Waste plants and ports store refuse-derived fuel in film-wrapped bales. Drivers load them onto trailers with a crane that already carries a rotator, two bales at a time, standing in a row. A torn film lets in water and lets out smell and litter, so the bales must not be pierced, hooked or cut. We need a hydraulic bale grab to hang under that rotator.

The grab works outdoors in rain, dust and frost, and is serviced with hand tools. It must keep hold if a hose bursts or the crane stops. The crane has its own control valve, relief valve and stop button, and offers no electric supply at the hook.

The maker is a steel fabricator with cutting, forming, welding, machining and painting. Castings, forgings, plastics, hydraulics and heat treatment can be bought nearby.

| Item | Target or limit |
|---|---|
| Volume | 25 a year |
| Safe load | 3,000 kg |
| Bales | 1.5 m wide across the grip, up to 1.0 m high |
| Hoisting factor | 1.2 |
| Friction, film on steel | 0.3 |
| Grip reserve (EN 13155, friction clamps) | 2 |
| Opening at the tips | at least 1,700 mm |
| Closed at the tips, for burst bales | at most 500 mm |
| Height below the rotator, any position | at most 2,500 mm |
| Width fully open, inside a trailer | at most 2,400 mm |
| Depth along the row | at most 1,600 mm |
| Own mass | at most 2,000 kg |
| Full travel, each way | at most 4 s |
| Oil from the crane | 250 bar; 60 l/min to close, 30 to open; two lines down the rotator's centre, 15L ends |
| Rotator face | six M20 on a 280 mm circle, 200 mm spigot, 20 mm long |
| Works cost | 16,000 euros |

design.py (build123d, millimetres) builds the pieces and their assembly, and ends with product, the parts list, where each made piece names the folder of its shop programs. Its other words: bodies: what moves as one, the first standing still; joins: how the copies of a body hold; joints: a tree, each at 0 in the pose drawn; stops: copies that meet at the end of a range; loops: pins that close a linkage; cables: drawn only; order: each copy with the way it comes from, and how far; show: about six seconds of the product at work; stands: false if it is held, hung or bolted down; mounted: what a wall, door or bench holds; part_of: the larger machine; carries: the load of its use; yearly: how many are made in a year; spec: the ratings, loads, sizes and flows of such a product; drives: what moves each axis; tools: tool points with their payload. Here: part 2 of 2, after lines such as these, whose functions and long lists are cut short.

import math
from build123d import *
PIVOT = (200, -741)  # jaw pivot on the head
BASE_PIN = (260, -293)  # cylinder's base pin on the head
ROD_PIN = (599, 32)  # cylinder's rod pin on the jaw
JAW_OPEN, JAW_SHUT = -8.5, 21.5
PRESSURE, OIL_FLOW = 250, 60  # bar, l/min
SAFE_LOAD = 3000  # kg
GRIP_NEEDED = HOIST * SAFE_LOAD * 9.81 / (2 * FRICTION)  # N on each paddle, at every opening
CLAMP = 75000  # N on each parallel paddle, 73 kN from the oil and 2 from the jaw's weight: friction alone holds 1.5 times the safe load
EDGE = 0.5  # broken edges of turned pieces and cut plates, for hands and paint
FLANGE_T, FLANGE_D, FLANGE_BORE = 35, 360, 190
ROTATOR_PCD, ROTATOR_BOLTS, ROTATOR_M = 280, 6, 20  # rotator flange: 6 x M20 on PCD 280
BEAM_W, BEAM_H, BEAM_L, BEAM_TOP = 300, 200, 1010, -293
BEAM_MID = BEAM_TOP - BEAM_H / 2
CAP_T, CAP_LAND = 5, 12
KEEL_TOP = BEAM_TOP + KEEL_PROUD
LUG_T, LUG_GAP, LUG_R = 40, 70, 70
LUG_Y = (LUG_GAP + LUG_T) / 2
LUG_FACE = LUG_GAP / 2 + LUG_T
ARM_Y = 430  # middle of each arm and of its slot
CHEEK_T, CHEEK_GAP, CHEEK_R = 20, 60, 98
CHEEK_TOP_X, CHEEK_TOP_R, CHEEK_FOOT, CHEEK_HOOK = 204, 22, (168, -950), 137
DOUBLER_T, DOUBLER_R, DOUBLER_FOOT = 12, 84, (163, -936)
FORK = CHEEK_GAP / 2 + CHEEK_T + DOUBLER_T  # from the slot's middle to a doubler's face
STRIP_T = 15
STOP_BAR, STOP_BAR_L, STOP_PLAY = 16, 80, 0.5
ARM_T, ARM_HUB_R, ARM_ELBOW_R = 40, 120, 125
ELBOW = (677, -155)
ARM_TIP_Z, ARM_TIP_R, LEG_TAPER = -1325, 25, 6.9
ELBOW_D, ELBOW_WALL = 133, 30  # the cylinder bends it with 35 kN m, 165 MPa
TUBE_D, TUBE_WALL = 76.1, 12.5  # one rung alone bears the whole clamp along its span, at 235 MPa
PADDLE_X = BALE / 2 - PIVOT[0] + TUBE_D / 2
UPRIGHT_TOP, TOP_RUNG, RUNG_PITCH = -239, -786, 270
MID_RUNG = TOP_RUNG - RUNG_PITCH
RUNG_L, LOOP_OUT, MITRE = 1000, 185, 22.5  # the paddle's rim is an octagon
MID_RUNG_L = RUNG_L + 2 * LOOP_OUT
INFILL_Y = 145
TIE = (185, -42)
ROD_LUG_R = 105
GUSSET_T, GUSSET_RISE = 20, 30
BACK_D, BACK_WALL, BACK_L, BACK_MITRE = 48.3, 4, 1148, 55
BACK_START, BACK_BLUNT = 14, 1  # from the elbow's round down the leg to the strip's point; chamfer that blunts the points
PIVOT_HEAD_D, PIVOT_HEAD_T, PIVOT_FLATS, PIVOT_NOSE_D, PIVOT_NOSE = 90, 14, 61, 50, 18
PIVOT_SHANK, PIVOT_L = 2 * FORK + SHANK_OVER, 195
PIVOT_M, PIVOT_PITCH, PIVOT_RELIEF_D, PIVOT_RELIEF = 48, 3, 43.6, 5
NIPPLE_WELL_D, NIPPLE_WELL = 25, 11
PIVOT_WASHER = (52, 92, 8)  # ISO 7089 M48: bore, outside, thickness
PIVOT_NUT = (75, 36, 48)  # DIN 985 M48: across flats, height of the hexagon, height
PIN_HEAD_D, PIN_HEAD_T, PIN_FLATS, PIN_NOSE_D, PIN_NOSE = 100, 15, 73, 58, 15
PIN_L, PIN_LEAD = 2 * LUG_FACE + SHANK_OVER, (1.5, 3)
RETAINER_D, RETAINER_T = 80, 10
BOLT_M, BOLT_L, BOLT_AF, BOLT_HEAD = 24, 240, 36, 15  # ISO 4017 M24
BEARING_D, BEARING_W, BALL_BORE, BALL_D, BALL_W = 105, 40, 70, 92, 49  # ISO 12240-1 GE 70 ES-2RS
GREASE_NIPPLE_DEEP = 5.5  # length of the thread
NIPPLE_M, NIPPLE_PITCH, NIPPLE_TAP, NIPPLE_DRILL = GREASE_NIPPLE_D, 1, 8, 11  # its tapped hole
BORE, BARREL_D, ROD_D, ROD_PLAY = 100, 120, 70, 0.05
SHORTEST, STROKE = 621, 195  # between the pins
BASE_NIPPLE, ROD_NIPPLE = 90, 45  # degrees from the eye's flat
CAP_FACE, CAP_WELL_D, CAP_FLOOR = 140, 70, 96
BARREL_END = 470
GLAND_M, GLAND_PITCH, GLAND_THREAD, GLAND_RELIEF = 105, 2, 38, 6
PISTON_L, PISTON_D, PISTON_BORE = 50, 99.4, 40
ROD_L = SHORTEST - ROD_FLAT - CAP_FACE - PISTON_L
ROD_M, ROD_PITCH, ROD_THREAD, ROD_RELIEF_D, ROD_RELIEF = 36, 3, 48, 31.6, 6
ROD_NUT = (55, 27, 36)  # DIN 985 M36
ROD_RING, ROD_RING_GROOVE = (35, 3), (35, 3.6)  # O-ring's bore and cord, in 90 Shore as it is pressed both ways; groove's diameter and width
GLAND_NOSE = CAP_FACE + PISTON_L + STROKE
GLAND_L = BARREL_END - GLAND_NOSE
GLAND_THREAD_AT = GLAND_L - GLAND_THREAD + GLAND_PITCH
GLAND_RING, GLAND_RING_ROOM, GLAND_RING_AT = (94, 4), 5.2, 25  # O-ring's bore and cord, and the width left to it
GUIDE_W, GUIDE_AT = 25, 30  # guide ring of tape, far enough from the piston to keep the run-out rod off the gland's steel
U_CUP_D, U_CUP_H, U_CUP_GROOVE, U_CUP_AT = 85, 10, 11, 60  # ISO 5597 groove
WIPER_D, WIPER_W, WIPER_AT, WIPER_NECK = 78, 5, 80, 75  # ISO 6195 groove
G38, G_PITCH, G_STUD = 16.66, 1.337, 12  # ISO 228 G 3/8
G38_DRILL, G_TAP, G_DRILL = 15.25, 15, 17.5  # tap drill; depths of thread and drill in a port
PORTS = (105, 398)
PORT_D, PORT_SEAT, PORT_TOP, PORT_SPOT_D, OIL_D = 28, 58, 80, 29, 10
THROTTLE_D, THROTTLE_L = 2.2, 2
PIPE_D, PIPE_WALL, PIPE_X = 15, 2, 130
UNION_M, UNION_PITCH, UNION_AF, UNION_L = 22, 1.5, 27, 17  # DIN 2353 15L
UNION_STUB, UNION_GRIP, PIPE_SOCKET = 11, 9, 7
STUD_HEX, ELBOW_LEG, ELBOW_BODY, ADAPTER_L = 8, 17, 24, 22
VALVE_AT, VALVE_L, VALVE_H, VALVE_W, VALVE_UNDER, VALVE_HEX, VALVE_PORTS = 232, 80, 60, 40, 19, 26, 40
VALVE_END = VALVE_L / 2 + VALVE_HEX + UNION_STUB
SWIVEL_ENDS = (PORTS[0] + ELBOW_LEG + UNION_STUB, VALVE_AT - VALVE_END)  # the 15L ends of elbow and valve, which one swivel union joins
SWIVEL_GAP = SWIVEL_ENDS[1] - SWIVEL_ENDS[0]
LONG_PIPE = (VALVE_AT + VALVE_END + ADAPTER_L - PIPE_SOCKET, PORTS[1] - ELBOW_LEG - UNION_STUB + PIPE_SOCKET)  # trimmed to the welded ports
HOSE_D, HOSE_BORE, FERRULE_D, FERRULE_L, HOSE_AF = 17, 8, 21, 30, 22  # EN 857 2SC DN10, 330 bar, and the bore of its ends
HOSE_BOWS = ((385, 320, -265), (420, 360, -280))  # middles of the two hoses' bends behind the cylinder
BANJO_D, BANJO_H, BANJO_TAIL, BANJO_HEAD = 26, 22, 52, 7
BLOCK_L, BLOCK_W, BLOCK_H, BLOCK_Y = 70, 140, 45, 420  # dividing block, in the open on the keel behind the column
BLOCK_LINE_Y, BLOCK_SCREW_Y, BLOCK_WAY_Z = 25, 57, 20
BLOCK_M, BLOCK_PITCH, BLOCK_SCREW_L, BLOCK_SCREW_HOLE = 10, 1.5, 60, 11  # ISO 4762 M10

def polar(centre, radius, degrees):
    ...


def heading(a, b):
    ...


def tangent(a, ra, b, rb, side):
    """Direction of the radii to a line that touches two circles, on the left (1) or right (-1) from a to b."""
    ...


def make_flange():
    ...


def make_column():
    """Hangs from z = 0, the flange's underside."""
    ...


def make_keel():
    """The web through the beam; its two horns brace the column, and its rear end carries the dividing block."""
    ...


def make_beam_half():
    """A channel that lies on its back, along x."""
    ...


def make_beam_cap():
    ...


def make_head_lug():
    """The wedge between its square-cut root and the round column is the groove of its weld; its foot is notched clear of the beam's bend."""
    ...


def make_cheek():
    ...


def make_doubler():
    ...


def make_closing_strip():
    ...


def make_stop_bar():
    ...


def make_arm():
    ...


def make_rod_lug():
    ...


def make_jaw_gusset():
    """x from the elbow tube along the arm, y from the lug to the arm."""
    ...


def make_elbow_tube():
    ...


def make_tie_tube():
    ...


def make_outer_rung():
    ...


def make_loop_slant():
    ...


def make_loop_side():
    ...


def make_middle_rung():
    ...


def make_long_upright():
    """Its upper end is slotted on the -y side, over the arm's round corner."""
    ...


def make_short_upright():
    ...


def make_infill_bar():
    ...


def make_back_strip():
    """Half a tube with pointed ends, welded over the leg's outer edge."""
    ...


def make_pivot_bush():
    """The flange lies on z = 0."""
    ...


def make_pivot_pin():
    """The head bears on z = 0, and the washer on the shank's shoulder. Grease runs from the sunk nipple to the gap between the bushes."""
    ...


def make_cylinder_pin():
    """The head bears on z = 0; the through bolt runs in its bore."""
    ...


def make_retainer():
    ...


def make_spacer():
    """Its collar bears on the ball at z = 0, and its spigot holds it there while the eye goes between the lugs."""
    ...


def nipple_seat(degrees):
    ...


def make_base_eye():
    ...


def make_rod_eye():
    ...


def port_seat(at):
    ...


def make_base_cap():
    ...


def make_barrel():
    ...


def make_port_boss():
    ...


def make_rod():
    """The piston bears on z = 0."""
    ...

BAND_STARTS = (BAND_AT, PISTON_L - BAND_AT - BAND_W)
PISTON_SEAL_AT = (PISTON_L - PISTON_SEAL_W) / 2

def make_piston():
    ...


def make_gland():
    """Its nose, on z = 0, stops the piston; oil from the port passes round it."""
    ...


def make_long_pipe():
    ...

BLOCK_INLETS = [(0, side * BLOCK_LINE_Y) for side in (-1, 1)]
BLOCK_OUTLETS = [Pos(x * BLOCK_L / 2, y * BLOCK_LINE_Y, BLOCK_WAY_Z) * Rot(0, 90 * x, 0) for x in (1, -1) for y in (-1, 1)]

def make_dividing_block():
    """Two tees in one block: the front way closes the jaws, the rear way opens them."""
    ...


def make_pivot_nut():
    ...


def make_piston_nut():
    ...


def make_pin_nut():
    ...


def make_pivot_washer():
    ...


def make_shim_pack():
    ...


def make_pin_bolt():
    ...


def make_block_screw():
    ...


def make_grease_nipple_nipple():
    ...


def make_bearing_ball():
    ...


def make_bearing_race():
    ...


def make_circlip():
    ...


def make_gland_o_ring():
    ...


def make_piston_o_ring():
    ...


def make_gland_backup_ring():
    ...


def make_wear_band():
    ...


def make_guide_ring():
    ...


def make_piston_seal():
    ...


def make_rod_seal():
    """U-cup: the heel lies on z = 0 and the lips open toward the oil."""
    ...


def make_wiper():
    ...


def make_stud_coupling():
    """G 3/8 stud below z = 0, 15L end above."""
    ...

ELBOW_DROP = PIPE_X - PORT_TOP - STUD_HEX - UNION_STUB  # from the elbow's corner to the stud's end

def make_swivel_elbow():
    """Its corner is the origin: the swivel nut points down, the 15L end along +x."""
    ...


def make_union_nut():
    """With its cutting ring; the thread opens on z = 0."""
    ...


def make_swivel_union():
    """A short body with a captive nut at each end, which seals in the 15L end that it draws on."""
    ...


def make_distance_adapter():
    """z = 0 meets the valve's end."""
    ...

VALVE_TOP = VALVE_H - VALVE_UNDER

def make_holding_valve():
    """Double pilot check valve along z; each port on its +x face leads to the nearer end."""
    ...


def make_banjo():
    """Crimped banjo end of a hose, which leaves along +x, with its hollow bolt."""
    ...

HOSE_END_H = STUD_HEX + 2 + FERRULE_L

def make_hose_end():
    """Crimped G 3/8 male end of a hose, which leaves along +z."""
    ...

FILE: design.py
# ================================================================ places
HANG = RUNG_PITCH + TUBE_D / 2 - MID_RUNG - PIVOT[1]  # height of the rotator face with the paddles set down
HEAD = Pos(0, 0, HANG)
SIDES = (Rot(0, 0, 0), Rot(0, 0, 180))  # right, left
BOTH = (-1, 1)  # front, rear
JAWS = [HEAD * side * Pos(PIVOT[0], 0, PIVOT[1]) for side in SIDES]
ROD_END = (PIVOT[0] + ROD_PIN[0], PIVOT[1] + ROD_PIN[1])
LENGTH, TILT = math.dist(BASE_PIN, ROD_END), heading(BASE_PIN, ROD_END)
DRAWN_OUT = LENGTH - SHORTEST
LUG_SLOPE = tangent(ROD_PIN, LUG_R, ELBOW, ROD_LUG_R, 1)  # the rod pin's flats lie along the lug's outer edge


def in_front_view(point, y=0, degrees=0):
    """Stands a flat piece upright, its z toward the front."""
    return Pos(point[0], y, point[1]) * Rot(90, 0, 0) * Rot(0, 0, degrees)


def along_y(point):
    return Pos(point[0], 0, point[1]) * Rot(0, 0, 90)


def on_rim(y, z, degrees):
    """A mitred tube of the paddle's rim, from the paddle's middle; degrees: the way that its long side faces."""
    return Pos(PADDLE_X, y, MID_RUNG + z) * Rot(degrees, 0, 0) * Rot(0, 90, 0)


RAMS = [HEAD * side * in_front_view(BASE_PIN, 0, TILT) * Plane((0, 0, 0), x_dir=(0, 1, 0), z_dir=(1, 0, 0)).location for side in SIDES]  # z along the rod, x to the valve
PISTONS = [ram * Pos(0, 0, CAP_FACE + DRAWN_OUT) for ram in RAMS]
GLANDS = [ram * Pos(0, 0, GLAND_NOSE) for ram in RAMS]
BASE_EYES = [HEAD * side * in_front_view(BASE_PIN, 0, TILT) for side in SIDES]
ROD_EYES = [HEAD * side * in_front_view(ROD_END, 0, TILT) * Rot(0, 180, 0) for side in SIDES]
EYES = BASE_EYES + ROD_EYES
# Pins: z toward the head, y across the flats, from the middle of the joint.
PIVOTS = [HEAD * side * in_front_view((x * PIVOT[0], PIVOT[1]), -ARM_Y) for x, side in ((1, SIDES[0]), (-1, SIDES[1]), (1, SIDES[1]), (-1, SIDES[0]))]
PINS = [HEAD * in_front_view((x * at[0], at[1]), 0, x * turn) for at, turn in ((BASE_PIN, 90), (ROD_END, LUG_SLOPE - 90)) for x in (1, -1)]
PIPE_RUNS = [ram * Pos(PIPE_X, 0, 0) for ram in RAMS]
BANJOS = [run * Plane((VALVE_TOP, 0, VALVE_AT + end * VALVE_PORTS / 2), x_dir=(0, rear, 0), z_dir=(1, 0, 0)).location for run, rear in zip(PIPE_RUNS, (-1, 1)) for end in BOTH]
BLOCK = HEAD * Pos(0, BLOCK_Y, KEEL_TOP)
HOSE_ENDS = [BLOCK * outlet for outlet in BLOCK_OUTLETS]
FLIP = Rot(180, 0, 0)
BACK_SEAT = math.sqrt((BACK_D / 2 - BACK_WALL) ** 2 - (ARM_T / 2) ** 2) + EDGE  # how far the leg's edge lies inside the strip, which bears on its chamfers
BACK_MID = polar(polar(ELBOW, ARM_ELBOW_R - BACK_SEAT, -LEG_TAPER), BACK_START + BACK_L / 2, -90 - LEG_TAPER)
UNIONS = [(VALVE_AT + VALVE_END + ADAPTER_L, 1), (PORTS[1] - ELBOW_LEG - UNION_STUB, -1)]  # the pipe's two 15L ends, and the way that each points

if __name__ == "__main__":
    beam_half, beam_cap, head_lug, cheek, doubler = make_beam_half(), make_beam_cap(), make_head_lug(), make_cheek(), make_doubler()
    closing_strip, stop_bar, arm, rod_lug = make_closing_strip(), make_stop_bar(), make_arm(), make_rod_lug()
    jaw_gusset, elbow_tube, tie_tube, outer_rung, loop_slant = make_jaw_gusset(), make_elbow_tube(), make_tie_tube(), make_outer_rung(), make_loop_slant()
    loop_side, middle_rung, long_upright, short_upright = make_loop_side(), make_middle_rung(), make_long_upright(), make_short_upright()
    infill_bar, back_strip, pivot_bush, pivot_pin, pivot_washer = make_infill_bar(), make_back_strip(), make_pivot_bush(), make_pivot_pin(), make_pivot_washer()
    pivot_nut, cylinder_pin, retainer, pin_bolt, pin_nut = make_pivot_nut(), make_cylinder_pin(), make_retainer(), make_pin_bolt(), make_pin_nut()
    spacer, bearing_ball, bearing_race, circlip, grease_nipple = make_spacer(), make_bearing_ball(), make_bearing_race(), make_circlip(), make_grease_nipple_nipple()
    base_eye, rod_eye, base_cap, barrel, port_boss, rod = make_base_eye(), make_rod_eye(), make_base_cap(), make_barrel(), make_port_boss(), make_rod()
    piston, piston_nut, piston_seal, piston_o_ring, wear_band = make_piston(), make_piston_nut(), make_piston_seal(), make_piston_o_ring(), make_wear_band()
    gland, gland_o_ring, guide_ring, rod_seal, wiper = make_gland(), make_gland_o_ring(), make_guide_ring(), make_rod_seal(), make_wiper()
    stud_coupling, swivel_elbow, union_nut, distance_adapter = make_stud_coupling(), make_swivel_elbow(), make_union_nut(), make_distance_adapter()
    holding_valve, swivel_union, long_pipe, banjo = make_holding_valve(), make_swivel_union(), make_long_pipe(), make_banjo()
    hose_end, block_screw, shim_pack, gland_backup_ring = make_hose_end(), make_block_screw(), make_shim_pack(), make_gland_backup_ring()

    assembly = Compound(children=[
        HEAD * make_flange(),  # Flange-1
        HEAD * Pos(0, 0, -FLANGE_T) * make_column(),  # Column-1
        HEAD * Plane.YZ.location * make_keel(),  # Keel-1
        *[HEAD * side * Plane((BEAM_W / 2, 0, BEAM_MID), x_dir=(0, 1, 0), z_dir=(-1, 0, 0)).location * beam_half for side in SIDES],  # Beam half
        *[HEAD * in_front_view((0, BEAM_MID), y * (BEAM_L + CAP_T) / 2) * beam_cap for y in BOTH],  # Beam cap
        *[HEAD * side * in_front_view((0, 0), y * LUG_Y) * head_lug for side in SIDES for y in BOTH],  # Head lug
        *[HEAD * side * in_front_view((0, 0), y * (CHEEK_GAP + CHEEK_T) / 2 - ARM_Y) * Rot(0, 90 - 90 * y, 0) * cheek for side in SIDES for y in BOTH],  # Cheek
        *[HEAD * side * in_front_view((0, 0), y * (FORK - DOUBLER_T / 2) - ARM_Y) * Rot(0, 90 + 90 * y, 0) * doubler for side in SIDES for y in BOTH],  # Doubler
        *[HEAD * Pos(0, y * ARM_Y, CHEEK_FOOT[1] - STRIP_T / 2) * closing_strip for y in BOTH],  # Closing strip
        *[at * Pos(0, y * ((PIVOT_FLATS + STOP_BAR) / 2 + STOP_PLAY), FORK + STOP_BAR / 2) * stop_bar for at in PIVOTS for y in BOTH],  # Stop bar
        *[at * Pos(0, y * ((PIN_FLATS + STOP_BAR) / 2 + STOP_PLAY), LUG_FACE + STOP_BAR / 2) * stop_bar for at in PINS for y in BOTH],  # Stop bar
        *[jaw * in_front_view((0, 0), y * ARM_Y) * arm for jaw in JAWS for y in BOTH],  # Arm
        *[jaw * in_front_view(BACK_MID, y * ARM_Y, -90 - LEG_TAPER) * back_strip for jaw in JAWS for y in BOTH],  # Back strip
        *[jaw * along_y(ELBOW) * elbow_tube for jaw in JAWS],  # Elbow tube
        *[jaw * along_y(TIE) * tie_tube for jaw in JAWS],  # Tie tube
        *[jaw * in_front_view((0, 0), y * LUG_Y) * rod_lug for jaw in JAWS for y in BOTH],  # Rod lug
        *[jaw * in_front_view(ELBOW, y * LUG_FACE, 180 - GUSSET_RISE) * Pos(ELBOW_D / 2, 0, 0) * Rot(-90 * y, 0, 0) * jaw_gusset for jaw in JAWS for y in BOTH],  # Jaw gusset
        *[jaw * on_rim(0, z * RUNG_PITCH, 90 * z) * outer_rung for jaw in JAWS for z in (1, -1)],  # Outer rung
        *[jaw * on_rim(y * (RUNG_L + LOOP_OUT) / 2, z * (RUNG_PITCH - LOOP_OUT / 2), heading((0, 0), (y, z))) * loop_slant for jaw in JAWS for y in BOTH for z in (1, -1)],  # Loop slant
        *[jaw * on_rim(y * MID_RUNG_L / 2, 0, 90 - 90 * y) * loop_side for jaw in JAWS for y in BOTH],  # Loop side
        *[jaw * along_y((PADDLE_X, MID_RUNG)) * Pos(-MID_RUNG_L / 2, 0, 0) * middle_rung for jaw in JAWS],  # Middle rung
        *[jaw * in_front_view((PADDLE_X, TOP_RUNG), y * ARM_Y, 90) * long_upright for jaw in JAWS for y in BOTH],  # Long upright
        *[jaw * in_front_view((PADDLE_X, z), y * ARM_Y, -90) * short_upright for jaw in JAWS for y in BOTH for z in (TOP_RUNG, MID_RUNG)],  # Short upright
        *[jaw * in_front_view((PADDLE_X, TOP_RUNG), y * INFILL_Y, heading((PADDLE_X, TOP_RUNG), ELBOW)) * infill_bar for jaw in JAWS for y in BOTH],  # Infill bar
        *[at * turn * Pos(0, 0, ARM_T / 2) * pivot_bush for at in PIVOTS for turn in (Pos(), FLIP)],  # Pivot bush
        *[at * Pos(0, 0, FORK) * pivot_pin for at in PIVOTS],  # Pivot pin
        *[at * FLIP * Pos(0, 0, PIVOT_SHANK - FORK) * pivot_washer for at in PIVOTS],  # Pivot washer
        *[at * FLIP * Pos(0, 0, PIVOT_SHANK - FORK + PIVOT_WASHER[2]) * pivot_nut for at in PIVOTS],  # Pivot nut
        *[at * Pos(0, 0, FORK + PIVOT_HEAD_T + PIVOT_NOSE - NIPPLE_WELL) * grease_nipple for at in PIVOTS],  # Grease nipple
        *[at * nipple_seat(turn) * grease_nipple for at, turn in zip(EYES, (BASE_NIPPLE, BASE_NIPPLE, ROD_NIPPLE, ROD_NIPPLE))],  # Grease nipple
        *[at * Pos(0, 0, LUG_FACE) * cylinder_pin for at in PINS],  # Cylinder pin
        *[at * Pos(0, 0, LUG_FACE + PIN_HEAD_T + PIN_NOSE) * pin_bolt for at in PINS],  # Pin bolt
        *[at * Pos(0, 0, LUG_FACE - PIN_L - RETAINER_T / 2) * retainer for at in PINS],  # Retainer
        *[at * Pos(0, 0, LUG_FACE - PIN_L - RETAINER_T) * FLIP * pin_nut for at in PINS],  # Pin nut
        *[at * FLIP * Pos(0, 0, face) * shim_pack for pins, face in ((PIVOTS, FORK), (PINS, LUG_FACE)) for at in pins],  # Shim pack
        *[at * turn * Pos(0, 0, BALL_W / 2) * spacer for at in PINS for turn in (Pos(), FLIP)],  # Spacer
        *[at * bearing_ball for at in PINS],  # Bearing ball
        *[at * bearing_race for at in PINS],  # Bearing race
        *[at * turn * Pos(0, 0, BEARING_W / 2) * circlip for at in PINS for turn in (Pos(), FLIP)],  # Circlip
        *[at * base_eye for at in BASE_EYES],  # Base eye
        *[at * rod_eye for at in ROD_EYES],  # Rod eye
        *[ram * base_cap for ram in RAMS],  # Base cap
        *[ram * barrel for ram in RAMS],  # Barrel
        *[ram * port_seat(at) * port_boss for ram in RAMS for at in PORTS],  # Port boss
        *[at * Pos(0, 0, PISTON_L) * rod for at in PISTONS],  # Rod
        *[at * piston for at in PISTONS],  # Piston
        *[at * FLIP * piston_nut for at in PISTONS],  # Piston nut
        *[at * Pos(0, 0, PISTON_L / 2) * piston_o_ring for at in PISTONS],  # Piston O-ring
        *[at * Pos(0, 0, PISTON_SEAL_AT) * piston_seal for at in PISTONS],  # Piston seal
        *[at * Pos(0, 0, start) * wear_band for at in PISTONS for start in BAND_STARTS],  # Wear band
        *[at * gland for at in GLANDS],  # Gland
        *[at * Pos(0, 0, GLAND_RING_AT + GLAND_RING_ROOM / 2) * gland_o_ring for at in GLANDS],  # Gland O-ring
        *[at * Pos(0, 0, GLAND_RING_AT + GLAND_RING_ROOM) * gland_backup_ring for at in GLANDS],  # Gland back-up ring
        *[at * Pos(0, 0, GUIDE_AT) * guide_ring for at in GLANDS],  # Guide ring
        *[at * Pos(0, 0, U_CUP_AT + (U_CUP_GROOVE + U_CUP_H) / 2) * FLIP * rod_seal for at in GLANDS],  # Rod seal
        *[at * Pos(0, 0, WIPER_AT) * wiper for at in GLANDS],  # Wiper
        *[ram * port_seat(at) * Pos(0, 0, PORT_TOP - PORT_SEAT) * stud_coupling for ram in RAMS for at in PORTS],  # Stud coupling
        *[BLOCK * Pos(*at, BLOCK_H) * stud_coupling for at in BLOCK_INLETS],  # Inlet coupling
        *[run * Plane((0, 0, at), x_dir=(0, 0, way), z_dir=(1, 0, 0)).location * swivel_elbow for run in PIPE_RUNS for at, way in zip(PORTS, (1, -1))],  # Swivel elbow
        *[run * Pos(0, 0, at - way * UNION_GRIP) * Rot(90 - 90 * way, 0, 0) * union_nut for run in PIPE_RUNS for at, way in UNIONS],  # Union nut
        *[run * Pos(0, 0, sum(SWIVEL_ENDS) / 2) * swivel_union for run in PIPE_RUNS],  # Swivel union
        *[run * Pos(0, 0, sum(LONG_PIPE) / 2) * Rot(0, 90, 0) * long_pipe for run in PIPE_RUNS],  # Long pipe
        *[run * Pos(0, 0, VALVE_AT) * holding_valve for run in PIPE_RUNS],  # Holding valve
        *[run * Pos(0, 0, VALVE_AT + VALVE_END) * distance_adapter for run in PIPE_RUNS],  # Distance adapter
        *[at * banjo for at in BANJOS],  # Banjo
        BLOCK * make_dividing_block(),  # Dividing block-1
        *[at * hose_end for at in HOSE_ENDS],  # Hose end
        *[BLOCK * Pos(0, y * BLOCK_SCREW_Y, BLOCK_H) * block_screw for y in BOTH],  # Block screw
    ])


# ================================================================ product
def copies(piece, *numbers):
    return [f"{piece}-{n}" for n in numbers]


def share(piece, each, side):
    """The copies of a piece that belong to the right (0) or left (1) side."""
    return copies(piece, *range(each * side + 1, each * (side + 1) + 1))


def spot(place, *point):
    return [round(v, 3) for v in (place * Pos(*point)).position]


def way(place, *direction):
    return [round(v, 6) for v in (place * Pos(*direction)).position - place.position]


def thread(male, d, pitch, start, end):
    return {"male": male, "d": d, "pitch": pitch, "from": list(start), "to": list(end)}


def axial(male, d, pitch, z0, z1):
    return thread(male, d, pitch, (0, 0, z0), (0, 0, z1))


S235, S355, CRMO, C45 = "mild steel S235", "structural steel S355", "alloy steel 42CrMo4", "steel C45"
BRONZE = "phosphor bronze"
YELLOW, BLACK, ZINC, GREY = "#e6dc24 paint", "black paint", "zinc steel", "#85888c paint"


def made(name, material, finish, *threads):
    return {name: {"folder": name.lower().replace(" ", "_"), "material": material, "finish": finish} | ({"threads": list(threads)} if threads else {})}


def bought(name, sold_as, material, finish, grams, *threads, **more):
    return {name: {"bought": sold_as, "material": material, "finish": finish, "grams": grams} | ({"threads": list(threads)} if threads else {}) | more}


PIECES = {}
for name in ("Column", "Keel", "Beam cap", "Head lug", "Cheek", "Doubler", "Closing strip", "Stop bar", "Arm", "Back strip", "Elbow tube", "Tie tube",
             "Rod lug", "Jaw gusset", "Outer rung", "Loop slant", "Loop side", "Middle rung", "Long upright", "Short upright", "Infill bar", "Flange"):
    PIECES |= made(name, S355, YELLOW)
for name in ("Base eye", "Rod eye", "Base cap", "Port boss"):
    PIECES |= made(name, S355, BLACK)
for entry in (
    made("Barrel", S355, BLACK, axial(False, GLAND_M, GLAND_PITCH, BARREL_END - GLAND_THREAD, BARREL_END)),
    made("Gland", C45, BLACK, axial(True, GLAND_M, GLAND_PITCH, GLAND_THREAD_AT, GLAND_L - GLAND_RELIEF)),
    made("Rod", C45, "chrome"), made("Piston", C45, "steel"),
    made("Pivot pin", CRMO, YELLOW), made("Cylinder pin", CRMO, YELLOW), made("Pivot bush", BRONZE, "bronze"),
    made("Retainer", S355, ZINC), made("Spacer", CRMO, ZINC), made("Dividing block", S355, ZINC),
    made("Beam half", S235, YELLOW), made("Long pipe", S235, ZINC),
    {"Pin bolt": {"bought": f"ISO4017 M{BOLT_M}x{BOLT_L}"}, "Pin nut": {"bought": f"ISO7040 M{BOLT_M}"}, "Block screw": {"bought": f"ISO4762 M{BLOCK_M}x{BLOCK_SCREW_L}"},
     "Gland O-ring": {"bought": "ORING {}x{}".format(*GLAND_RING), "material": "rubber NBR"}, "Piston O-ring": {"bought": "ORING {}x{}".format(*ROD_RING), "material": "rubber NBR"}},
    bought("Pivot nut", "self-locking nut DIN 985 M48x3", ZINC, ZINC, 1000, axial(False, PIVOT_M, PIVOT_PITCH, 0, PIVOT_NUT[2])),
    bought("Pivot washer", "plain washer ISO 7089, 52 x 92 x 8", "steel", YELLOW, 280),  # painted with the pins
    bought("Shim pack", "pack of shim rings 60 x 75, steel, DIN 988, 0.5 and 1 thick", "steel", "steel", 56),
    bought("Piston nut", "self-locking nut DIN 985 M36x3", ZINC, ZINC, 400, axial(False, ROD_M, ROD_PITCH, 0, ROD_NUT[2])),
    bought("Grease nipple", "grease nipple M10x1, DIN 71412 A, straight", ZINC, ZINC, 6.1, axial(True, NIPPLE_M, NIPPLE_PITCH, -GREASE_NIPPLE_DEEP, 0)),
    bought("Bearing ball", "spherical plain bearing GE 70 ES-2RS, 70 x 105 x 49, 315 kN", "bearing steel 100Cr6", "steel", 750),
    bought("Bearing race", "spherical plain bearing GE 70 ES-2RS, 70 x 105 x 49, 315 kN", "bearing steel 100Cr6", "blackened steel", 800),
    bought("Circlip", "bore circlip of flat wire SB 105, 4.5 x 2.5, groove 108.3 x 2.7", "spring steel", "blackened spring steel", 28, flexible=True),
    bought("Piston seal", "double-acting piston seal 100 x 84.5 x 6.3, polyurethane, 400 bar", "TPU", "blue", 15),
    bought("Gland back-up ring", "back-up ring 94 x 100 x 1.5, PTFE, scarf-cut, 400 bar", "PTFE", "white plastic", 3, flexible=True),
    bought("Rod seal", "hydraulic rod seal 70 x 85 x 10, polyurethane u-cup, 400 bar", "TPU", "blue", 18),
    bought("Wiper", "rod wiper 70 x 78 x 5, nitrile", "rubber NBR", "black rubber", 7),
    bought("Wear band", "guide tape 10 x 1.5, bronze-filled PTFE, cut for a bore of 100", "PTFE", "#8a6a42 plastic", 14, flexible=True),
    bought("Guide ring", "guide tape 25 x 1.5, bronze-filled PTFE, cut for a rod of 70", "PTFE", "#8a6a42 plastic", 26, flexible=True),
    bought("Holding valve", "double pilot-operated check valve, G 3/8 and 15L, 60 l/min, 350 bar", ZINC, GREY, 1650,
           axial(True, UNION_M, UNION_PITCH, VALVE_END - UNION_STUB, VALVE_END), axial(True, UNION_M, UNION_PITCH, UNION_STUB - VALVE_END, -VALVE_END),
           *[thread(False, G38, G_PITCH, (VALVE_TOP, 0, z * VALVE_PORTS / 2), (VALVE_TOP - G_TAP, 0, z * VALVE_PORTS / 2)) for z in BOTH]),
    bought("Stud coupling", "stud coupling DIN 2353 GE 15L G 3/8 with captive seal, 400 bar", ZINC, GREY, 55,
           axial(True, G38, G_PITCH, -G_STUD, 0), axial(True, UNION_M, UNION_PITCH, STUD_HEX, STUD_HEX + UNION_STUB)),
    bought("Inlet coupling", "stud coupling DIN 2353 GE 15L G 3/8 with captive seal, for the rotator's hose, 400 bar", ZINC, ZINC, 55, axial(True, G38, G_PITCH, -G_STUD, 0)),
    bought("Swivel elbow", "swivel nut elbow DIN 2353 EW 15L, 400 bar", ZINC, GREY, 170,
           axial(False, UNION_M, UNION_PITCH, -ELBOW_DROP - UNION_GRIP, -ELBOW_DROP), thread(True, UNION_M, UNION_PITCH, (ELBOW_LEG, 0, 0), (ELBOW_LEG + UNION_STUB, 0, 0))),
    bought("Union nut", "union nut with cutting ring DIN 2353 15L, 400 bar", ZINC, GREY, 42, axial(False, UNION_M, UNION_PITCH, 0, UNION_GRIP)),
    bought("Swivel union", "straight union with two swivel nuts DIN 2353 GZ 15L, 400 bar", ZINC, GREY, 100,
           *[axial(False, UNION_M, UNION_PITCH, end * (SWIVEL_GAP / 2 + UNION_GRIP), end * SWIVEL_GAP / 2) for end in BOTH]),
    bought("Distance adapter", "distance adapter DIN 2353 DA 15L, 400 bar", ZINC, GREY, 70,
           axial(False, UNION_M, UNION_PITCH, -UNION_GRIP, 0), axial(True, UNION_M, UNION_PITCH, ADAPTER_L - UNION_STUB, ADAPTER_L)),
    bought("Banjo", "crimped banjo hose fitting DN10 G 3/8 with its bolt and bonded seals, 330 bar", ZINC, GREY, 167, axial(True, G38, G_PITCH, -G_STUD, 0)),
    bought("Hose end", "crimped swivel male hose fitting DN10 G 3/8 with captive seal, 330 bar", ZINC, ZINC, 90, axial(True, G38, G_PITCH, -G_STUD, 0)),
):
    PIECES |= entry

HANDS = ("right", "left")
UP, DOWN, FRONT, REAR = [0, 0, 1], [0, 0, -1], [0, -1, 0], [0, 1, 0]


def put(what, direction=None, travel=0):
    return {"put": [what] if isinstance(what, str) else what} | ({"from": direction, "travel": travel} if direction else {})


def wound(*bands):
    """Guide tape is wound into its groove."""
    return {"put": list(bands), "in_place": "wound"}


def group(name, *steps):
    return {"group": name, "steps": list(steps)}


def stroke_at(degrees):
    """How far the rod has run out when the jaw is closed so far from parallel."""
    pin = polar(PIVOT, math.hypot(*ROD_PIN), heading((0, 0), ROD_PIN) - degrees)
    return round(math.dist(BASE_PIN, pin) - LENGTH, 1)


def oil(inlet, outlet, bore):
    return {"of": "hydraulic oil", "bar": PRESSURE, "in": inlet, "out": outlet, "bore": bore}


def joined(how, one, others):
    return [[one, other, how] for other in others]


# Welds are MAG: fillets of leg 8 on the frame, 14 round the elbow tubes, 10 on the base eyes, 6 on bars and port bosses, and 4 on beam caps and back strips.
# Grooves are filled in several runs: the barrels' vees, the rods' bevels, the column's foot, and the wedge outside each head lug, which has a fillet inside too.
# The paddles' mitres and the long uprights' upper ends are ground to a vee, welded through the whole wall and dressed, which spares the bales' film.
# Each long upright is also welded round its slot, along both sides of the leg, and across its open end, which that seals.
# The last seam of each closed tube or box is left open as a vent, and shut when it is cold. Beads aren't drawn
JOINS = joined("weld", "Keel-1", copies("Beam half", 1, 2) + copies("Beam cap", 1, 2) + ["Column-1"]) + joined("weld", "Flange-1", ["Column-1"] + copies("Head lug", 1, 2, 3, 4))
JOINS += joined("weld", "Column-1", copies("Beam half", 1, 2) + copies("Head lug", 1, 2, 3, 4))
for s in (0, 1):
    JOINS += joined("weld", f"Beam half-{s + 1}", copies("Cheek", 1, 2, 3, 4) + copies("Beam cap", 1, 2) + share("Head lug", 2, s))
    JOINS += joined("weld", f"Closing strip-{s + 1}", share("Cheek", 2, s))
JOINS += [[f"Cheek-{n}", f"Doubler-{n}", "weld"] for n in (1, 2, 3, 4)]
JOINS += joined("glue", "Keel-1", copies("Block screw", 1, 2))  # thread locker
BAR_SEATS = copies("Doubler", 1, 3, 3, 1) + copies("Head lug", 1, 4) + copies("Rod lug", 1, 4)
for n, seat in enumerate(BAR_SEATS):
    JOINS += joined("weld", seat, share("Stop bar", 2, n))

# Each weldment is machined (pin holes in line, the head's rotator face) and painted before its first bush, bearing or seal goes in. One gauge spaces the arms of each jaw
# and the cheeks, which slide along the beam until they are welded; each pair of stop bars is set to a pin's head after boring.
ORDER = [
    put("Keel-1"), put("Beam half-1", [1, 0, 0], 50), put("Beam half-2", [-1, 0, 0], 50), put("Column-1", UP, 200),
    put(share("Head lug", 2, 0), [1, 0, 0], 100), put(share("Head lug", 2, 1), [-1, 0, 0], 100), put("Flange-1", UP, 50),
]
for s, out in enumerate((FRONT, REAR)):
    inward = [-v for v in out]
    ORDER += [put(f"Cheek-{2 * s + 2}", out, 150), put(f"Doubler-{2 * s + 2}", inward, 30), put(f"Cheek-{2 * s + 1}", out, 80), put(f"Doubler-{2 * s + 1}", out, 30),
              put(f"Closing strip-{s + 1}", DOWN, 30), put(f"Beam cap-{s + 1}", out, 30)]
ORDER += [put(copies("Stop bar", 1, 2, 7, 8, 9, 10, 11, 12), FRONT, 30), put(copies("Stop bar", 3, 4, 5, 6), REAR, 30)]

BODIES, JOINTS, LOOPS, DRIVES, TOOLS, STOPS, HOSES, FLOWS, GRIPS = {"head": ["Flange-1"]}, [], [], [], [], [], [], [], []
PISTON_AREA = math.pi * BORE ** 2 / 4
PUSH = PRESSURE / 10 * PISTON_AREA  # N; it gives a jaw 81 kN m open, 77 parallel and 64 shut
DRAWN_IN, RUN_OUT = stroke_at(JAW_OPEN), stroke_at(JAW_SHUT)

for s, (hand, jaw, ram) in enumerate(zip(HANDS, JAWS, RAMS)):
    def own(piece, each=1):
        return share(piece, each, s)

    n = s + 1
    arms, backs, lugs, gussets, unions = (own(piece, 2) for piece in ("Arm", "Back strip", "Rod lug", "Jaw gusset", "Union nut"))
    rungs, sides, longs, infills = (own(piece, 2) for piece in ("Outer rung", "Loop side", "Long upright", "Infill bar"))
    slants, shorts, bushes = (own(piece, 4) for piece in ("Loop slant", "Short upright", "Pivot bush"))
    elbow, tie, middle, bars = f"Elbow tube-{n}", f"Tie tube-{n}", f"Middle rung-{n}", share("Stop bar", 2, 6 + s)
    ports, studs, elbows, banjos, bands = (own(piece, 2) for piece in ("Port boss", "Stud coupling", "Swivel elbow", "Banjo", "Wear band"))
    outward, rod_out, rod_in, port_out = way(jaw, 1, 0, 0), way(ram, 0, 0, 1), way(ram, 0, 0, -1), way(ram, 1, 0, 0)
    across = [way(jaw, 0, y, 0) for y in BOTH]

    # the jaw
    for k in (0, 1):
        JOINS += joined("weld", arms[k], [backs[k], elbow, tie, gussets[k], longs[k], *shorts[2 * k:2 * k + 2]])
        JOINS += joined("weld", elbow, [lugs[k], gussets[k], infills[k]]) + joined("weld", lugs[k], [gussets[k]])
        JOINS += joined("weld", rungs[0], [longs[k], infills[k], shorts[2 * k], slants[2 * k]]) + joined("weld", rungs[1], [shorts[2 * k + 1], slants[2 * k + 1]])
        JOINS += joined("weld", middle, [sides[k], *shorts[2 * k:2 * k + 2]]) + joined("weld", sides[k], slants[2 * k:2 * k + 2])
        JOINS += joined("press", arms[k], bushes[2 * k:2 * k + 2])
    ORDER += [
        group(f"{hand} elbow", put(elbow), *[put(lugs[k], across[k], ARM_Y) for k in (0, 1)]),
        group(f"{hand} jaw", put(middle), put(shorts[::2], UP, 60), put(shorts[1::2], DOWN, 60), put(rungs[0], UP, 60), put(rungs[1], DOWN, 60),
              *[put(sides[k], across[k], 60) for k in (0, 1)], put(slants, outward, 100), put(longs, UP, 60), put(infills, UP, 60), put(f"@{hand} elbow", UP, 150),
              put(arms[0], outward, 900), put(tie, across[1], 50), put(arms[1], outward, 900), put(gussets, way(jaw, *Vector(-1, 0, 0).rotate(Axis.Y, GUSSET_RISE)), 150),
              put(backs, outward, 50), put(bars, FRONT, 30),
              *[put(bushes[2 * k + j], across[k - j], 40) for k in (0, 1) for j in (0, 1)]),
        put(f"@{hand} jaw", outward, 300),
    ]
    for k, pin in enumerate((2 * s + 1, 2 * s + 2)):
        ORDER += [put(f"Pivot pin-{pin}", across[k], PIVOT_L + 30), put(f"Shim pack-{pin}", across[k - 1], 90), put(f"Pivot washer-{pin}", across[k - 1], 90),
                  put(f"Pivot nut-{pin}", across[k - 1], 80), put(f"Grease nipple-{pin}", across[k], 30)]

    # the cylinder
    def eye_steps(pin):
        clips, spacers = share("Circlip", 2, pin - 1), share("Spacer", 2, pin - 1)
        return [put(clips[1], REAR, 20), put([f"Bearing race-{pin}", f"Bearing ball-{pin}"], FRONT, 60), put(clips[0], FRONT, 20),
                put(spacers[0], FRONT, 40), put(spacers[1], REAR, 40),
                put(f"Grease nipple-{4 + pin}", way(EYES[pin - 1] * nipple_seat(BASE_NIPPLE if pin < 3 else ROD_NIPPLE), 0, 0, 1), 20)]

    JOINS += joined("weld", f"Base cap-{n}", [f"Barrel-{n}", f"Base eye-{n}", ports[0]]) + [[f"Barrel-{n}", ports[1], "weld"], [f"Rod-{n}", f"Rod eye-{n}", "weld"]]
    JOINS += [[f"Base eye-{n}", f"Bearing race-{n}", "press"], [f"Rod eye-{n}", f"Bearing race-{n + 2}", "press"]]
    JOINS += joined("press", f"Bearing ball-{n}", own("Spacer", 2)) + joined("press", f"Bearing ball-{n + 2}", share("Spacer", 2, n + 1))
    JOINS += joined("crimp", f"Long pipe-{n}", unions)  # each nut drives a cutting ring into its pipe; nut and ring are one piece
    JOINS += [[f"Barrel-{n}", f"Gland-{n}", "glue"]]  # screwed home with thread locker, which lets go for a change of seals
    ORDER += [
        group(f"{hand} gland", put(f"Gland-{n}"), put(f"Rod seal-{n}", rod_out, 50), put(f"Wiper-{n}", rod_out, 20), wound(f"Guide ring-{n}"),
              put(f"Gland back-up ring-{n}", rod_in, 40), put(f"Gland O-ring-{n}", rod_in, 40)),
        group(f"{hand} piston", put(f"Piston-{n}"), put(f"Piston seal-{n}", rod_in, 40), wound(*bands)),
        group(f"{hand} rod", put(f"Rod-{n}"), put(f"Rod eye-{n}", rod_out, 30), *eye_steps(n + 2), put(f"@{hand} gland", rod_in, ROD_L + 100),
              put(f"Piston O-ring-{n}", rod_in, 80), put(f"@{hand} piston", rod_in, 100), put(f"Piston nut-{n}", rod_in, 50)),
        group(f"{hand} valve", put(f"Holding valve-{n}"), put(f"Distance adapter-{n}", rod_out, 20),
              put(f"Swivel union-{n}", rod_in, 20), put(elbows[0], rod_in, 20),
              put(unions[0], rod_out, 20), put(f"Long pipe-{n}", rod_out, 30), put(unions[1], rod_out, 30), put(elbows[1], rod_out, 20)),
        group(f"{hand} cylinder", put(f"Barrel-{n}"), put(ports[1], port_out, 20),  # the barrel is honed now, with its boss on and both ends open
              put(f"Base cap-{n}", rod_in, 30), put(f"Base eye-{n}", rod_in, 30), put(ports[0], port_out, 20), *eye_steps(n),
              put(f"@{hand} rod", rod_out, BARREL_END), put(studs, port_out, 20), put(f"@{hand} valve", port_out, 30)),
        put(f"@{hand} cylinder", port_out, 300),
    ]
    for pin in (n, n + 2):
        ORDER += [put(f"Cylinder pin-{pin}", FRONT, PIN_L + 30), put(f"Pin bolt-{pin}", FRONT, BOLT_L + 10),
                  put(f"Shim pack-{pin + 4}", REAR, 70), put(f"Retainer-{pin}", REAR, 60), put(f"Pin nut-{pin}", REAR, 50)]
    ORDER += [put(banjos, port_out, 30)]

    BODIES[f"{hand} jaw"] = [*arms, *backs, *lugs, *gussets, *rungs, *sides, *longs, *infills, *slants, *shorts, *bushes, elbow, tie, middle, *bars,
                             *[f"{piece}-{n + 2}" for piece in ("Cylinder pin", "Pin bolt", "Retainer", "Pin nut", "Bearing ball")], *share("Spacer", 2, n + 1), f"Shim pack-{n + 6}"]
    BODIES[f"{hand} barrel"] = [*[f"{piece}-{n}" for piece in ("Barrel", "Base cap", "Base eye", "Bearing race", "Gland", "Gland O-ring", "Gland back-up ring", "Guide ring", "Rod seal", "Wiper",
                                                                "Holding valve", "Distance adapter", "Swivel union", "Long pipe")],
                                *ports, *studs, *elbows, *unions, *banjos, *own("Circlip", 2), f"Grease nipple-{n + 4}"]
    BODIES[f"{hand} rod"] = [*[f"{piece}-{n}" for piece in ("Rod", "Rod eye", "Piston", "Piston nut", "Piston seal", "Piston O-ring")], *bands,
                             f"Bearing race-{n + 2}", *share("Circlip", 2, n + 1), f"Grease nipple-{n + 6}"]
    JOINTS += [
        {"name": f"{hand} jaw", "type": "hinge", "on": "head", "moves": f"{hand} jaw", "at": spot(jaw, 0, 0, 0), "axis": across[1], "range": [JAW_OPEN, JAW_SHUT], "holds_by": "load"},
        {"name": f"{hand} swing", "type": "hinge", "on": "head", "moves": f"{hand} barrel", "at": spot(ram, 0, 0, 0), "axis": across[1]},
        {"name": f"{hand} stroke", "type": "slide", "on": f"{hand} barrel", "moves": f"{hand} rod", "at": spot(ram, 0, 0, BARREL_END), "axis": rod_out, "range": [DRAWN_IN, RUN_OUT]},
    ]
    LOOPS += [{"between": [f"{hand} rod", f"{hand} jaw"], "at": spot(ram, 0, 0, LENGTH), "axis": REAR}]
    # Force and speed are those of closing; opening pulls with 100 kN. The brake is the holding valve.
    DRIVES += [{"joint": f"{hand} stroke", "by": [f"Barrel-{n}", f"Piston-{n}"], "rated": round(PUSH, -3), "peak": round(PUSH, -3), "speed": round(OIL_FLOW / 2 * 1e6 / 60 / PISTON_AREA), "brake": True}]
    STOPS += [{"joint": f"{hand} jaw", "at": JAW_OPEN, "between": [f"Piston-{n}", f"Base cap-{n}"]}, {"joint": f"{hand} jaw", "at": JAW_SHUT, "between": [f"Piston-{n}", f"Gland-{n}"]}]
    GRIPS += [{"on": middle, "newtons": CLAMP, "way": outward, "at": spot(jaw, PADDLE_X - TUBE_D / 2, 0, MID_RUNG)}]
    TOOLS += [{"on": middle, "at": spot(jaw, PADDLE_X - TUBE_D / 2, 0, MID_RUNG), "payload_kg": SAFE_LOAD / 2}]

    # the hoses: from the dividing block outward over the base pin's axis, so that the swing bends and doesn't twist them, and forward to the valve
    for k in (0, 1):
        end, banjo, x = HOSE_ENDS[2 * s + k], BANJOS[2 * s + k], outward[0]
        HOSES += [{"d": HOSE_D, "finish": "black rubber", "through": [
            ["head", spot(end, 0, 0, HOSE_END_H), outward],
            [f"{hand} barrel", spot(HEAD, x * HOSE_BOWS[k][0], *HOSE_BOWS[k][1:]), [x, -0.7, -0.1]],
            [f"{hand} barrel", spot(banjo, BANJO_TAIL, 0, BANJO_H / 2), way(banjo, -1, 0, 0)]]}]
        chamber = spot(ram, (BORE + ROD_D) / 4, 0, (CAP_FACE + DRAWN_OUT / 2, GLAND_NOSE - DRAWN_OUT / 2)[k])
        FLOWS += [oil(spot(BLOCK, *BLOCK_INLETS[k], BLOCK_H + STUD_HEX), spot(end, 0, 0, HOSE_END_H - 2), HOSE_BORE),
                  oil(spot(banjo, BANJO_TAIL - 2, 0, BANJO_H / 2), chamber, (HOSE_BORE, THROTTLE_D)[k])]

ORDER += [
    group("dividing block", put("Dividing block-1"), put(copies("Inlet coupling", 1, 2), UP, 20)),
    put("@dividing block", UP, 50), put(copies("Block screw", 1, 2), UP, 80),
    put(share("Hose end", 2, 0), [1, 0, 0], 30), put(share("Hose end", 2, 1), [-1, 0, 0], 30),
]

product = {
    "name": "Hydraulic bale grab",
    "yearly": 25,
    "pieces": PIECES,
    "bodies": BODIES,
    "joins": JOINS,
    "joints": JOINTS,
    "stops": STOPS,
    "loops": LOOPS,
    "drives": DRIVES,
    "tools": TOOLS,
    # Supply: mineral oil from the crane through its rotator, 250 bar, on the two 15L studs of the dividing block.
    # The rotator's two hoses are made up on it first, drawn out through the column's rear cross hole as it is lowered, and bent down to the studs at radius 130.
    # 60 l/min close the jaws and 30 open them, in 3 s; each valve passes 30 l/min, and 60 while the other jaw stands.
    # Close: front stud, front hoses, each valve's upper port, base of each cylinder. Open: rear stud, rear hoses, lower ports, throttles, rod sides.
    # The holding valves are the brakes; directional valve, relief and stop button are the crane's. Nothing is electric.
    # The hoses have 650 and 720 of free length between ends that are 580 and 635 apart at most, and bend at radius 240 or more; a spanner reaches every end from above.
    "cables": HOSES,
    "order": ORDER,
    "show": [
        {"move": {"right stroke": DRAWN_IN, "left stroke": DRAWN_IN}, "seconds": 1},
        {"move": {"right stroke": RUN_OUT, "left stroke": RUN_OUT}, "seconds": 3},
        {"move": {"right stroke": 0, "left stroke": 0}, "seconds": 2},
    ],
    "carries": [{"on": [f"Middle rung-{n}"], "newtons": SAFE_LOAD / 2 * 9.81} for n in (1, 2)],
    "stands": False,
    "mounted": ["Flange-1"],  # by the rotator's own six M20 bolts
    "part_of": "crane with a rotator",
    "spec": {
        "grams": 1780000,
        "size": [2050, None, None],
        "mates": [["Flange-1", f"PCD {ROTATOR_PCD}"]],
        "work": [{"drive": f"{hand} stroke", "by": "fluid", "out": f"{hand} jaw", "travel": JAW_SHUT - JAW_OPEN, "newtons": round(GRIP_NEEDED * -MID_RUNG), "rated": round(PUSH, -3)} for hand in HANDS],
        "flows": FLOWS,
        "loads": [{"in": f"Barrel-{n}", "bar": PRESSURE} for n in (1, 2)] + GRIPS,
    },
}
